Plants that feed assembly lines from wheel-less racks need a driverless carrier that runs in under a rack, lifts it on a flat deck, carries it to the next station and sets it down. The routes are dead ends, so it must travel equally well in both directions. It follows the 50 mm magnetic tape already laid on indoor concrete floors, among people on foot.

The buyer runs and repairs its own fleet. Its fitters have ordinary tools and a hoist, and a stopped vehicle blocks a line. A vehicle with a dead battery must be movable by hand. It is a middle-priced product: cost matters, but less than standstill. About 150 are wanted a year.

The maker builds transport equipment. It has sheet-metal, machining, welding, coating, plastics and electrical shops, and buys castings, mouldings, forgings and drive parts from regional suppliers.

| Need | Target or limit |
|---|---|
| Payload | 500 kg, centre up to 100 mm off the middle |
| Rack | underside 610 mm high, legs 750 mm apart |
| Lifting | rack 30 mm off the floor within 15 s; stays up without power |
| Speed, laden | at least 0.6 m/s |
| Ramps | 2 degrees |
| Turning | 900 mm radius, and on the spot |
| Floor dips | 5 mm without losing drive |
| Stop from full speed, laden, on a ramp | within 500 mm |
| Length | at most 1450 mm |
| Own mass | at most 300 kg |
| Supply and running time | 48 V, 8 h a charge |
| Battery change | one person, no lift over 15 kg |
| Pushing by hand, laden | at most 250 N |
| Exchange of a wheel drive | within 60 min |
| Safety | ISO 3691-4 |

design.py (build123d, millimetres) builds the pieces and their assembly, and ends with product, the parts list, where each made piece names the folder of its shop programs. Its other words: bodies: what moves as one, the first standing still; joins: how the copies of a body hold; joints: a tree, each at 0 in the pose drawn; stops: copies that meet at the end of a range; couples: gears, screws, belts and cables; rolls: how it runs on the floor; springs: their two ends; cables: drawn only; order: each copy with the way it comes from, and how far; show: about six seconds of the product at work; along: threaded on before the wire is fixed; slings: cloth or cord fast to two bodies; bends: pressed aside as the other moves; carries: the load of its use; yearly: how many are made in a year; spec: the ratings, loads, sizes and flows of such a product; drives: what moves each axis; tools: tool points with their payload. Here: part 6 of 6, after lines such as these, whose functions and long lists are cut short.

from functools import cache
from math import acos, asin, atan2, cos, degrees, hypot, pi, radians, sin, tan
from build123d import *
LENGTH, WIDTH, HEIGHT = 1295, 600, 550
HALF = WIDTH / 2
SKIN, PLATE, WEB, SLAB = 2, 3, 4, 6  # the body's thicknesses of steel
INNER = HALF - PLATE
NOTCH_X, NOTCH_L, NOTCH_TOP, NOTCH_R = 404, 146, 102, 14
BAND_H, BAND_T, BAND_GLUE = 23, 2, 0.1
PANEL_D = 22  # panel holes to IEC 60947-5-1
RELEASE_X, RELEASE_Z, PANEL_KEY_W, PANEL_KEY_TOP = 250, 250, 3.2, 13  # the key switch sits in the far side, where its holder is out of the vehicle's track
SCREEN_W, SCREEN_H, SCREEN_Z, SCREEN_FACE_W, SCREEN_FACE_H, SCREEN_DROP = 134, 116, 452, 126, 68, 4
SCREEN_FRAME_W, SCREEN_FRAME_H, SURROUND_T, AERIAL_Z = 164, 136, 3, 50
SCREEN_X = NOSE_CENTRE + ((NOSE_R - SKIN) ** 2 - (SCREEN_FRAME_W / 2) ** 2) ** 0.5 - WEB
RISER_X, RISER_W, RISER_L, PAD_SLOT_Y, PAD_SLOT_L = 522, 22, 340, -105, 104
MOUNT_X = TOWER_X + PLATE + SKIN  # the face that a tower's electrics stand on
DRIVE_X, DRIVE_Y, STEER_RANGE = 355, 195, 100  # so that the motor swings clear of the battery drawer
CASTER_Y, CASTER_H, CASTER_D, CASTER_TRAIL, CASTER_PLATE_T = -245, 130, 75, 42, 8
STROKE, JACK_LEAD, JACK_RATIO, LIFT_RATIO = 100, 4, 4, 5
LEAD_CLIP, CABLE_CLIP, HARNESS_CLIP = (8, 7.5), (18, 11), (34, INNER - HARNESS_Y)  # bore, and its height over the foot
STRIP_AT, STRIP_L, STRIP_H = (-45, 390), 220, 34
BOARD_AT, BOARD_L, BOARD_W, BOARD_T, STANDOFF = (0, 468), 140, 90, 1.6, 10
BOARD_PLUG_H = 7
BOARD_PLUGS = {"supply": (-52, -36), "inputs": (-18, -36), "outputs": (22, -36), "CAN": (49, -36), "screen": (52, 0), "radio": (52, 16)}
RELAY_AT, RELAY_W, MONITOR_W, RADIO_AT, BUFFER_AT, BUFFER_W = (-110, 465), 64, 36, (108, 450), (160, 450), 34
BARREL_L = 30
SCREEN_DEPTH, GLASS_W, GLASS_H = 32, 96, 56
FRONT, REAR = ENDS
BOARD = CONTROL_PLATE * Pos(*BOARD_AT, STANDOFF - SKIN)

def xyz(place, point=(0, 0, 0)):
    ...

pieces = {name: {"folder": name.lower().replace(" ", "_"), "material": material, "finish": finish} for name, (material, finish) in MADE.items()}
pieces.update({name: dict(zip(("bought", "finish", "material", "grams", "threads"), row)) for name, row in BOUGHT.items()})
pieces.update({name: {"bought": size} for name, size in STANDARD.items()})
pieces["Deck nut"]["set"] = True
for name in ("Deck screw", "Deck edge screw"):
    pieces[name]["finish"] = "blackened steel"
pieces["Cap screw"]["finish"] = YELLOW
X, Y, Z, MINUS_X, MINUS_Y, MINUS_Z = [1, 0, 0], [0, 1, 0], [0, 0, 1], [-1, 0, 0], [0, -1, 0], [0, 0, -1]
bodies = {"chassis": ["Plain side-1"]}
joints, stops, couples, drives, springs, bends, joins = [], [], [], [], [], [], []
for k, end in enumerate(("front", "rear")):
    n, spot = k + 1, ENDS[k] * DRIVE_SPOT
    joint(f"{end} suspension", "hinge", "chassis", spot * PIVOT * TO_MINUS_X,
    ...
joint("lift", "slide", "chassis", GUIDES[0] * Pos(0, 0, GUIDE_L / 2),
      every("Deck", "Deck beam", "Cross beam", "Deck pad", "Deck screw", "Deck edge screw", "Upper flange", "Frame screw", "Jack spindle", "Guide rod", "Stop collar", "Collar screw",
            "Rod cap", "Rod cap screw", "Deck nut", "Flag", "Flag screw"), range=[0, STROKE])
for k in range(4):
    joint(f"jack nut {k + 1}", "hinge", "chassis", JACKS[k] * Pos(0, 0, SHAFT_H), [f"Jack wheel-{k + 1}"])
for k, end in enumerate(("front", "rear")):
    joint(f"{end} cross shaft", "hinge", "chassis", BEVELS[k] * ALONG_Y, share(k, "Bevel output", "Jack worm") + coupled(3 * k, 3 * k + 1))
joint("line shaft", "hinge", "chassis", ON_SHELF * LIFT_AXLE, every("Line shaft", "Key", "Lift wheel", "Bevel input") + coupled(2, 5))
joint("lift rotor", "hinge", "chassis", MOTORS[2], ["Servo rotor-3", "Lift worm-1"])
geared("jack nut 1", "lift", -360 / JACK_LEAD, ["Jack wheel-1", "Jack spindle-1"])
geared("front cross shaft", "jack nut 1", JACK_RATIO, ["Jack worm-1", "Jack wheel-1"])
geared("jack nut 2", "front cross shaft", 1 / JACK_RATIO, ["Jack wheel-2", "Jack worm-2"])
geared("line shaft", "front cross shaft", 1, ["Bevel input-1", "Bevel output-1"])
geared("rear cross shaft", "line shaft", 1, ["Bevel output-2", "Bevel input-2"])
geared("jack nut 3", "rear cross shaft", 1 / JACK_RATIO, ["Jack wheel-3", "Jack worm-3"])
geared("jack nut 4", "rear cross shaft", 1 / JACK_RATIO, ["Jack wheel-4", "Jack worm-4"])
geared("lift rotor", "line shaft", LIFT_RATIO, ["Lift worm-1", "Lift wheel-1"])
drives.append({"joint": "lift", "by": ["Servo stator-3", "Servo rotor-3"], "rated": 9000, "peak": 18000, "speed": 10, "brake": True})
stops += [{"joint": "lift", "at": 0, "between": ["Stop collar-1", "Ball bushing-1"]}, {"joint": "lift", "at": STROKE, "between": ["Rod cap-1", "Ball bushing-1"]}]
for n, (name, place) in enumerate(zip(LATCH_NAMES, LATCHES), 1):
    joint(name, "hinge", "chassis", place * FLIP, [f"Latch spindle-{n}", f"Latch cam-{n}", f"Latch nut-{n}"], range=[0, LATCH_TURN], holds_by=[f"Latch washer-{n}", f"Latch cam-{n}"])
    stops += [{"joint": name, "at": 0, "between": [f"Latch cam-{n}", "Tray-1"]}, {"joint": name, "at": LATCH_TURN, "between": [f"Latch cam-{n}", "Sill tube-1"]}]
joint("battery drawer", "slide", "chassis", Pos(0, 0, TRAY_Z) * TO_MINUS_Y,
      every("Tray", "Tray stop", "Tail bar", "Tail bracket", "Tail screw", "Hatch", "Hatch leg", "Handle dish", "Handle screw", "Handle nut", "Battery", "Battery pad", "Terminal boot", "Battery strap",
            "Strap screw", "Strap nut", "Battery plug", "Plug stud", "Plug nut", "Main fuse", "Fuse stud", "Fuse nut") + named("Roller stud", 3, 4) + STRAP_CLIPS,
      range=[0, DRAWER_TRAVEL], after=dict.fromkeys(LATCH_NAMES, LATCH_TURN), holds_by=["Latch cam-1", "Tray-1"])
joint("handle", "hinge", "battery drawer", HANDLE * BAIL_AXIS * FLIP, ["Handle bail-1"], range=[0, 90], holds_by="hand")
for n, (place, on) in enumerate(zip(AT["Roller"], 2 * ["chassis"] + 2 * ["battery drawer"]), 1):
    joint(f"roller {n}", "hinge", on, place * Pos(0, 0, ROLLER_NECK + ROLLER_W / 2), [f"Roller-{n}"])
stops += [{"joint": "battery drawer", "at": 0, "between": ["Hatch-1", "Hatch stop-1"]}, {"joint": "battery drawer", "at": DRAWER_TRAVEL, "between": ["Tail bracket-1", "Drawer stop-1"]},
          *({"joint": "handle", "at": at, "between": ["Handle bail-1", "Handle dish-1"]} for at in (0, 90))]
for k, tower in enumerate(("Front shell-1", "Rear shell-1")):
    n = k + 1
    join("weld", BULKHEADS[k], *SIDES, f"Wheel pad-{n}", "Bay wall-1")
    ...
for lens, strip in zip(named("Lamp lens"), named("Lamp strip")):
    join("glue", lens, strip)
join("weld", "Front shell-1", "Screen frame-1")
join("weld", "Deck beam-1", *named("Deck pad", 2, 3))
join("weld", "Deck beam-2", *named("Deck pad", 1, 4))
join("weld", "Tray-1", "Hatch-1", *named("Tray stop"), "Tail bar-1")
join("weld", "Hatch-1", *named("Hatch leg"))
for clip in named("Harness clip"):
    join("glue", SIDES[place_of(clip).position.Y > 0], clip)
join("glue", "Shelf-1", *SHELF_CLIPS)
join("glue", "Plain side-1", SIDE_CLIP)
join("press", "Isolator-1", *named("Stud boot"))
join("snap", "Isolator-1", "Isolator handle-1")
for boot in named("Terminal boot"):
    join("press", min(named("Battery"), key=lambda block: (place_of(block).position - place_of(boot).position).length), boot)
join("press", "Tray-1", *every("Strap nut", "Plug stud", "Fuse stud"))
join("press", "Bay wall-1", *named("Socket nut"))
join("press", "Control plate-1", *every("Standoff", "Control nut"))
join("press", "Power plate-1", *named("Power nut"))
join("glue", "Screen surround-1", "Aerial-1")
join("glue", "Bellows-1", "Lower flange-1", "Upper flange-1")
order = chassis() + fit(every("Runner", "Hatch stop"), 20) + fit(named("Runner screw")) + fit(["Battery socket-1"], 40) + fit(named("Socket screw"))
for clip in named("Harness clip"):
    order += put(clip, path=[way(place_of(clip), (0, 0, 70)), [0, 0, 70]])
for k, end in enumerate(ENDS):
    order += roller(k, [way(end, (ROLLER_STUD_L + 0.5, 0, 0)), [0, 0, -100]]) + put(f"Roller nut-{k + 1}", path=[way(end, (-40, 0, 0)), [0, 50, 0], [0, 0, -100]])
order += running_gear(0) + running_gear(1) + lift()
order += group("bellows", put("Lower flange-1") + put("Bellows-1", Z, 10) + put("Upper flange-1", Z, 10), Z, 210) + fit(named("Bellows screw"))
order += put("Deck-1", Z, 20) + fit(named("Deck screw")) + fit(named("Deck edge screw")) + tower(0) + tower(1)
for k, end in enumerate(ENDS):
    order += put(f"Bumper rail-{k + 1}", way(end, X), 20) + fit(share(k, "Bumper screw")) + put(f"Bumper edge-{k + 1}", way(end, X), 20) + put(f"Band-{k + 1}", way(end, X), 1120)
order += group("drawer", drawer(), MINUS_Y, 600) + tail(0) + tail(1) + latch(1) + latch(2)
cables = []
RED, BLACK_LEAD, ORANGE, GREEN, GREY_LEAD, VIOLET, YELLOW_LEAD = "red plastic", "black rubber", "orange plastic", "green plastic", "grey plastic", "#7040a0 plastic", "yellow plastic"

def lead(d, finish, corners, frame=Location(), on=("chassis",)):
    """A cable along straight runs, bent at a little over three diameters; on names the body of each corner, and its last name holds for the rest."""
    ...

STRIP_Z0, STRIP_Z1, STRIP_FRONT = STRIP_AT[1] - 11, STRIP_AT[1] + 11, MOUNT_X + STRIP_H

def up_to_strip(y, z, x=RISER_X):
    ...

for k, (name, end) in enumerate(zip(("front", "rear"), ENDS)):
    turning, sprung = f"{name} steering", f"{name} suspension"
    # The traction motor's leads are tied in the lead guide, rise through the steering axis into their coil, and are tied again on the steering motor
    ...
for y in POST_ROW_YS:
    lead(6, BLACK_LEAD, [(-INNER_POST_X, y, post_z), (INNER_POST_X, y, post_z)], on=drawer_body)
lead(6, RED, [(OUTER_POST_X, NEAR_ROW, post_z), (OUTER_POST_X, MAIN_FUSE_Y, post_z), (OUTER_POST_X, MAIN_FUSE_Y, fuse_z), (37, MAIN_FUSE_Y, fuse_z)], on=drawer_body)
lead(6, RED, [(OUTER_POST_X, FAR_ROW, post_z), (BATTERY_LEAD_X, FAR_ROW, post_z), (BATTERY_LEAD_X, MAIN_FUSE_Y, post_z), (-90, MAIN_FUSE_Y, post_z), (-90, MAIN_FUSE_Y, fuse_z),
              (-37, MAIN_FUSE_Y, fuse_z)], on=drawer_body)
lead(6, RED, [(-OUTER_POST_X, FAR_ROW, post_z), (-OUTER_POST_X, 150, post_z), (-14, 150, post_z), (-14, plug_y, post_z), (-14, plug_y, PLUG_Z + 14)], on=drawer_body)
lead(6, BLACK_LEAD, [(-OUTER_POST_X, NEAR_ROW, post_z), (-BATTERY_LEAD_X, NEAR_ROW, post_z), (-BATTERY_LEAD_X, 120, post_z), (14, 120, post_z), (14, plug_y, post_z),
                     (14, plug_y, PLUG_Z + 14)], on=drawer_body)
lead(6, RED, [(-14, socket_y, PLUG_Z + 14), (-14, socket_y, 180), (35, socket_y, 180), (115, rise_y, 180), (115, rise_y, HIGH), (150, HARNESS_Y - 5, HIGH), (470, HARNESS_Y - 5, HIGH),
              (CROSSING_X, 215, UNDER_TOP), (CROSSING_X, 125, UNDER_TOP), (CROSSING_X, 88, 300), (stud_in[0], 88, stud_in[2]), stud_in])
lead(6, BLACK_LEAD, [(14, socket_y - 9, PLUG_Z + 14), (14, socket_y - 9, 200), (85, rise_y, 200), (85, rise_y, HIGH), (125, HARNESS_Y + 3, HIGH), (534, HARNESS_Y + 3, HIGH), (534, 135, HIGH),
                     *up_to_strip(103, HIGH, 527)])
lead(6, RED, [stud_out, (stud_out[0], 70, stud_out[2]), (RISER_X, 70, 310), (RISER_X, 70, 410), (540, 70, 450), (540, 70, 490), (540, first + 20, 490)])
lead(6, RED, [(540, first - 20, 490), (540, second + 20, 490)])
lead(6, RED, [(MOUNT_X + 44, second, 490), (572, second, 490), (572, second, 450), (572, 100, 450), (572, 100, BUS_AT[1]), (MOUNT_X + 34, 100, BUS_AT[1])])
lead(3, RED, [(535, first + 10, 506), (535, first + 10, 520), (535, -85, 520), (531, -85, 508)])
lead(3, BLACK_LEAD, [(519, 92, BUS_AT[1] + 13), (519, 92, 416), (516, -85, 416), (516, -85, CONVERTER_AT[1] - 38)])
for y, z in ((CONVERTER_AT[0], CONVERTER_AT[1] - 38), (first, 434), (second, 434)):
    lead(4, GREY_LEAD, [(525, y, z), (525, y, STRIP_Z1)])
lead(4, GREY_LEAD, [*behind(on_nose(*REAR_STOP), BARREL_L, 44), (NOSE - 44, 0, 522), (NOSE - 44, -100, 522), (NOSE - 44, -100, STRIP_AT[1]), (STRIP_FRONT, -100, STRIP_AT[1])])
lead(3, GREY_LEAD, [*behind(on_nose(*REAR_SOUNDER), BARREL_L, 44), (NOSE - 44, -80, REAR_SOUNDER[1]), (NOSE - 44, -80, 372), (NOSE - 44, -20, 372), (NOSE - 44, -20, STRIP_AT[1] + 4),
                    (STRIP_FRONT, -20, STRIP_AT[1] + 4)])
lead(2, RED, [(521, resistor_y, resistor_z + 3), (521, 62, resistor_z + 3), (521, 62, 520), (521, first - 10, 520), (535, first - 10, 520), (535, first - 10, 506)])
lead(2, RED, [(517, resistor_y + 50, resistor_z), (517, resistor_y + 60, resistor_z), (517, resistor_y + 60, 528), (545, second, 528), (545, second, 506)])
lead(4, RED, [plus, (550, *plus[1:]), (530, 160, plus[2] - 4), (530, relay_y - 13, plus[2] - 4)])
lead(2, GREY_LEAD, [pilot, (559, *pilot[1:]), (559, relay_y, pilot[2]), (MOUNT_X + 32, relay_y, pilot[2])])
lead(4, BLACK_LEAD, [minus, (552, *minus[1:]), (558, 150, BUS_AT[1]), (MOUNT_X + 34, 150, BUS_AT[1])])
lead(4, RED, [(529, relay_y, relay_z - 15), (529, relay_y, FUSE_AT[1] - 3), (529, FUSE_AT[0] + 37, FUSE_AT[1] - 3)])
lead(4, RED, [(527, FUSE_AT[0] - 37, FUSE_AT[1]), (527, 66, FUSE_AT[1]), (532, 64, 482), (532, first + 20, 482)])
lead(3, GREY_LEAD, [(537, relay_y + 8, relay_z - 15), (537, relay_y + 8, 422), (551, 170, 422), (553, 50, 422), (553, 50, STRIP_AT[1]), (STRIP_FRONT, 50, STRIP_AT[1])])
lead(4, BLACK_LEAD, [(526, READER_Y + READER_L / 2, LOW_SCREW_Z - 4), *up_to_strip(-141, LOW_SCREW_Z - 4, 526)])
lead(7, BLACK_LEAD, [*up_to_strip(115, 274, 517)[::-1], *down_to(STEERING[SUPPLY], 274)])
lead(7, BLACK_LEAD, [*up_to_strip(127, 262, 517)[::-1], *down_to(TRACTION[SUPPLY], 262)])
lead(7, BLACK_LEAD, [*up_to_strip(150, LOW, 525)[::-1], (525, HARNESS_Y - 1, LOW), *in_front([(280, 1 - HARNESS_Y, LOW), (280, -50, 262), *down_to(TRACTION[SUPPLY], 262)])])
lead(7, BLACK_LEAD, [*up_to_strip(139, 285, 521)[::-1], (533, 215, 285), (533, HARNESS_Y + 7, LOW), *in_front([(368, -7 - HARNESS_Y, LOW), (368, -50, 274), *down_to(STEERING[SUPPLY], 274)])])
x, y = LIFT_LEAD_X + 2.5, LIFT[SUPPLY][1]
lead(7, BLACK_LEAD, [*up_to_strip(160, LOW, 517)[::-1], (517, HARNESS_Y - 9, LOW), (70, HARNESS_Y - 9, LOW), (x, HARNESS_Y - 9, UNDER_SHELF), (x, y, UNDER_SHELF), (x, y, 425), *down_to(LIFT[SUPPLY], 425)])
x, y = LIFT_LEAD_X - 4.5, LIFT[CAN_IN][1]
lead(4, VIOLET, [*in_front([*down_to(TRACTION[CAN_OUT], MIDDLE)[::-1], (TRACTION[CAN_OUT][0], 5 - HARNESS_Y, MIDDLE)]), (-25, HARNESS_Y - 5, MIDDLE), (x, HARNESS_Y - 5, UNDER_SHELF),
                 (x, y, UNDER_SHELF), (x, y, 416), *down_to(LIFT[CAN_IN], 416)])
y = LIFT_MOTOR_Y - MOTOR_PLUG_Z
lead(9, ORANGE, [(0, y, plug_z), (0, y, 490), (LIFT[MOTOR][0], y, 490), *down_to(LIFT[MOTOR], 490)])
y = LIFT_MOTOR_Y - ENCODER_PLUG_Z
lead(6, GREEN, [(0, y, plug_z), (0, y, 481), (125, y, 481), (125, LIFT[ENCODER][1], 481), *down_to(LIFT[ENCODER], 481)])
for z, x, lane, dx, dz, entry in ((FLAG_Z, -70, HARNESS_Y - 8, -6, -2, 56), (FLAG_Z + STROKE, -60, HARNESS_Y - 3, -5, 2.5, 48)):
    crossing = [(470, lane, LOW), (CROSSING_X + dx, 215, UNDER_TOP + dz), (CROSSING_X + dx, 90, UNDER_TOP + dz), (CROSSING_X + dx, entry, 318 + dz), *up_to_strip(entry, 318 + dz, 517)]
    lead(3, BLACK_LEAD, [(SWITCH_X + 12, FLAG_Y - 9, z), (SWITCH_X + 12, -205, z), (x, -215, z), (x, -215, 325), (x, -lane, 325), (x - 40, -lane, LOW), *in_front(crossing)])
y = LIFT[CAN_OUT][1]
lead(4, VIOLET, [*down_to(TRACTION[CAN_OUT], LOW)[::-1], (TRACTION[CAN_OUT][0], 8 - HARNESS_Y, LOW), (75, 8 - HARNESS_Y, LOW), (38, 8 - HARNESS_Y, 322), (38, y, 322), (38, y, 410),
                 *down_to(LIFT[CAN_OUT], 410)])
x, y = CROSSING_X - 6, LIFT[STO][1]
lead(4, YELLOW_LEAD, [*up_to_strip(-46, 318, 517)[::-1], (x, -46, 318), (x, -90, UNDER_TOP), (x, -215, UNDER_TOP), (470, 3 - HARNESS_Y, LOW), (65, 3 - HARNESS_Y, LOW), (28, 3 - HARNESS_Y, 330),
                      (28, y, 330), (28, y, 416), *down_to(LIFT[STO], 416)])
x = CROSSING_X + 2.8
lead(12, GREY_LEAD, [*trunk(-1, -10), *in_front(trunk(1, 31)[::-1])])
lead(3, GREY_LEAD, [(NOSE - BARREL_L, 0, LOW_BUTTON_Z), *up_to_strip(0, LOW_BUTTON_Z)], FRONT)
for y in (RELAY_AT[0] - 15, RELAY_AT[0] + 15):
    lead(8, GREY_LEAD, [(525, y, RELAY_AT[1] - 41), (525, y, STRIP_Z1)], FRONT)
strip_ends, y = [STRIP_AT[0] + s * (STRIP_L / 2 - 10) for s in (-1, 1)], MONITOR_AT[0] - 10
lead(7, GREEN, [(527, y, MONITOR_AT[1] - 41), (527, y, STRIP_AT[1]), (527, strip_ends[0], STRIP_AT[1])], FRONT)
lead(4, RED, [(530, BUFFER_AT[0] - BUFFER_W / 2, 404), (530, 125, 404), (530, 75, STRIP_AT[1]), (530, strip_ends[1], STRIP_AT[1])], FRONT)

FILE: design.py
x, y, wall_y = RELEASE_X + PANEL_D / 2 - 3, BARREL_L - 5 - HALF, LEAD_CLIP[1] - INNER
lead(6, GREY_LEAD, [*((*p, RELEASE_Z) for p in ((x, y), (300, y), (340, wall_y), (480, wall_y), (RISER_X, -250))), *up_to_strip(-141, RELEASE_Z)], FRONT)
for x, y in (BOARD_PLUGS[plug] for plug in ("supply", "inputs", "outputs", "CAN")):
    plug = xyz(FRONT * BOARD, (x, y, BOARD_T + BOARD_PLUG_H))
    lead(4, GREY_LEAD, [plug, (558, *plug[1:]), (558, plug[1], STRIP_AT[1]), (STRIP_FRONT, plug[1], STRIP_AT[1])], FRONT)
plug = xyz(FRONT * BOARD, (*BOARD_PLUGS["screen"], BOARD_T + BOARD_PLUG_H))
lead(4, GREY_LEAD, [plug, (544, *plug[1:]), (544, -70, plug[2]), (544, -70, 498), (553, 20, 498), (553, 20, 460), (SCREEN_X - SCREEN_DEPTH, 20, 460)], FRONT)
plug = xyz(FRONT * BOARD, (*BOARD_PLUGS["radio"], BOARD_T + BOARD_PLUG_H))
lead(4, GREY_LEAD, [plug, (551, *plug[1:]), (551, RADIO_AT[0], plug[2]), (MOUNT_X + 26, RADIO_AT[0], plug[2])], FRONT)
x, y, z = MOUNT_X + 15, RADIO_AT[0] - 20, SCREEN_Z + AERIAL_Z
lead(2, BLACK_LEAD, [(x, y, RADIO_AT[1] + 48), (x, y, 520), (x, 200, 520), (570, 200, 520), (570, 0, z), (SCREEN_X - SURROUND_T - 1, 0, z)], FRONT)

SPIN, CASTER_SPIN = -round(degrees(atan2(DRIVE_X, DRIVE_Y))), round(degrees(atan2(NOTCH_X, -CASTER_Y)))

product = {
    "name": "Two-way piggyback AGV, 500 kg",
    "yearly": 150,
    "pieces": pieces,
    "bodies": bodies,
    "joins": joins,
    "joints": joints,
    "stops": stops,
    "couples": couples,
    "drives": drives,
    "springs": springs,
    "bends": bends,
    "slings": [["Bellows-1", "chassis", "lift"]],
    "rolls": {"along": MINUS_X, "wheels": [["front wheel", "Tyre-1"], ["rear wheel", "Tyre-2"], ["front caster wheel", "Caster wheel-1"], ["rear caster wheel", "Caster wheel-2"]]},
    "tools": [{"on": "Deck-1", "at": [0, 0, HEIGHT], "payload_kg": 500}],
    "carries": [{"on": ["Deck-1"], "newtons": 4905}],
    "cables": cables,
    "order": order,
    "show": [
        {"move": {"roll": 400}, "seconds": 1.2},
        {"move": {"lift": STROKE}, "seconds": 1.4},
        {"move": {"roll": 0}, "seconds": 1.2},
        {"move": {"front steering": SPIN, "rear steering": SPIN, "front caster swivel": CASTER_SPIN, "rear caster swivel": CASTER_SPIN}, "seconds": 0.8},
        {"move": {"front steering": 0, "rear steering": 0, "front caster swivel": 0, "rear caster swivel": 0}, "seconds": 0.8},
        {"move": {"lift": 0}, "seconds": 1.2},
    ],
    "spec": {"size": [LENGTH, WIDTH + BAND_T + SLAB, HEIGHT], "grams": 257000, "volts": 48, "run_hours": 8},
}
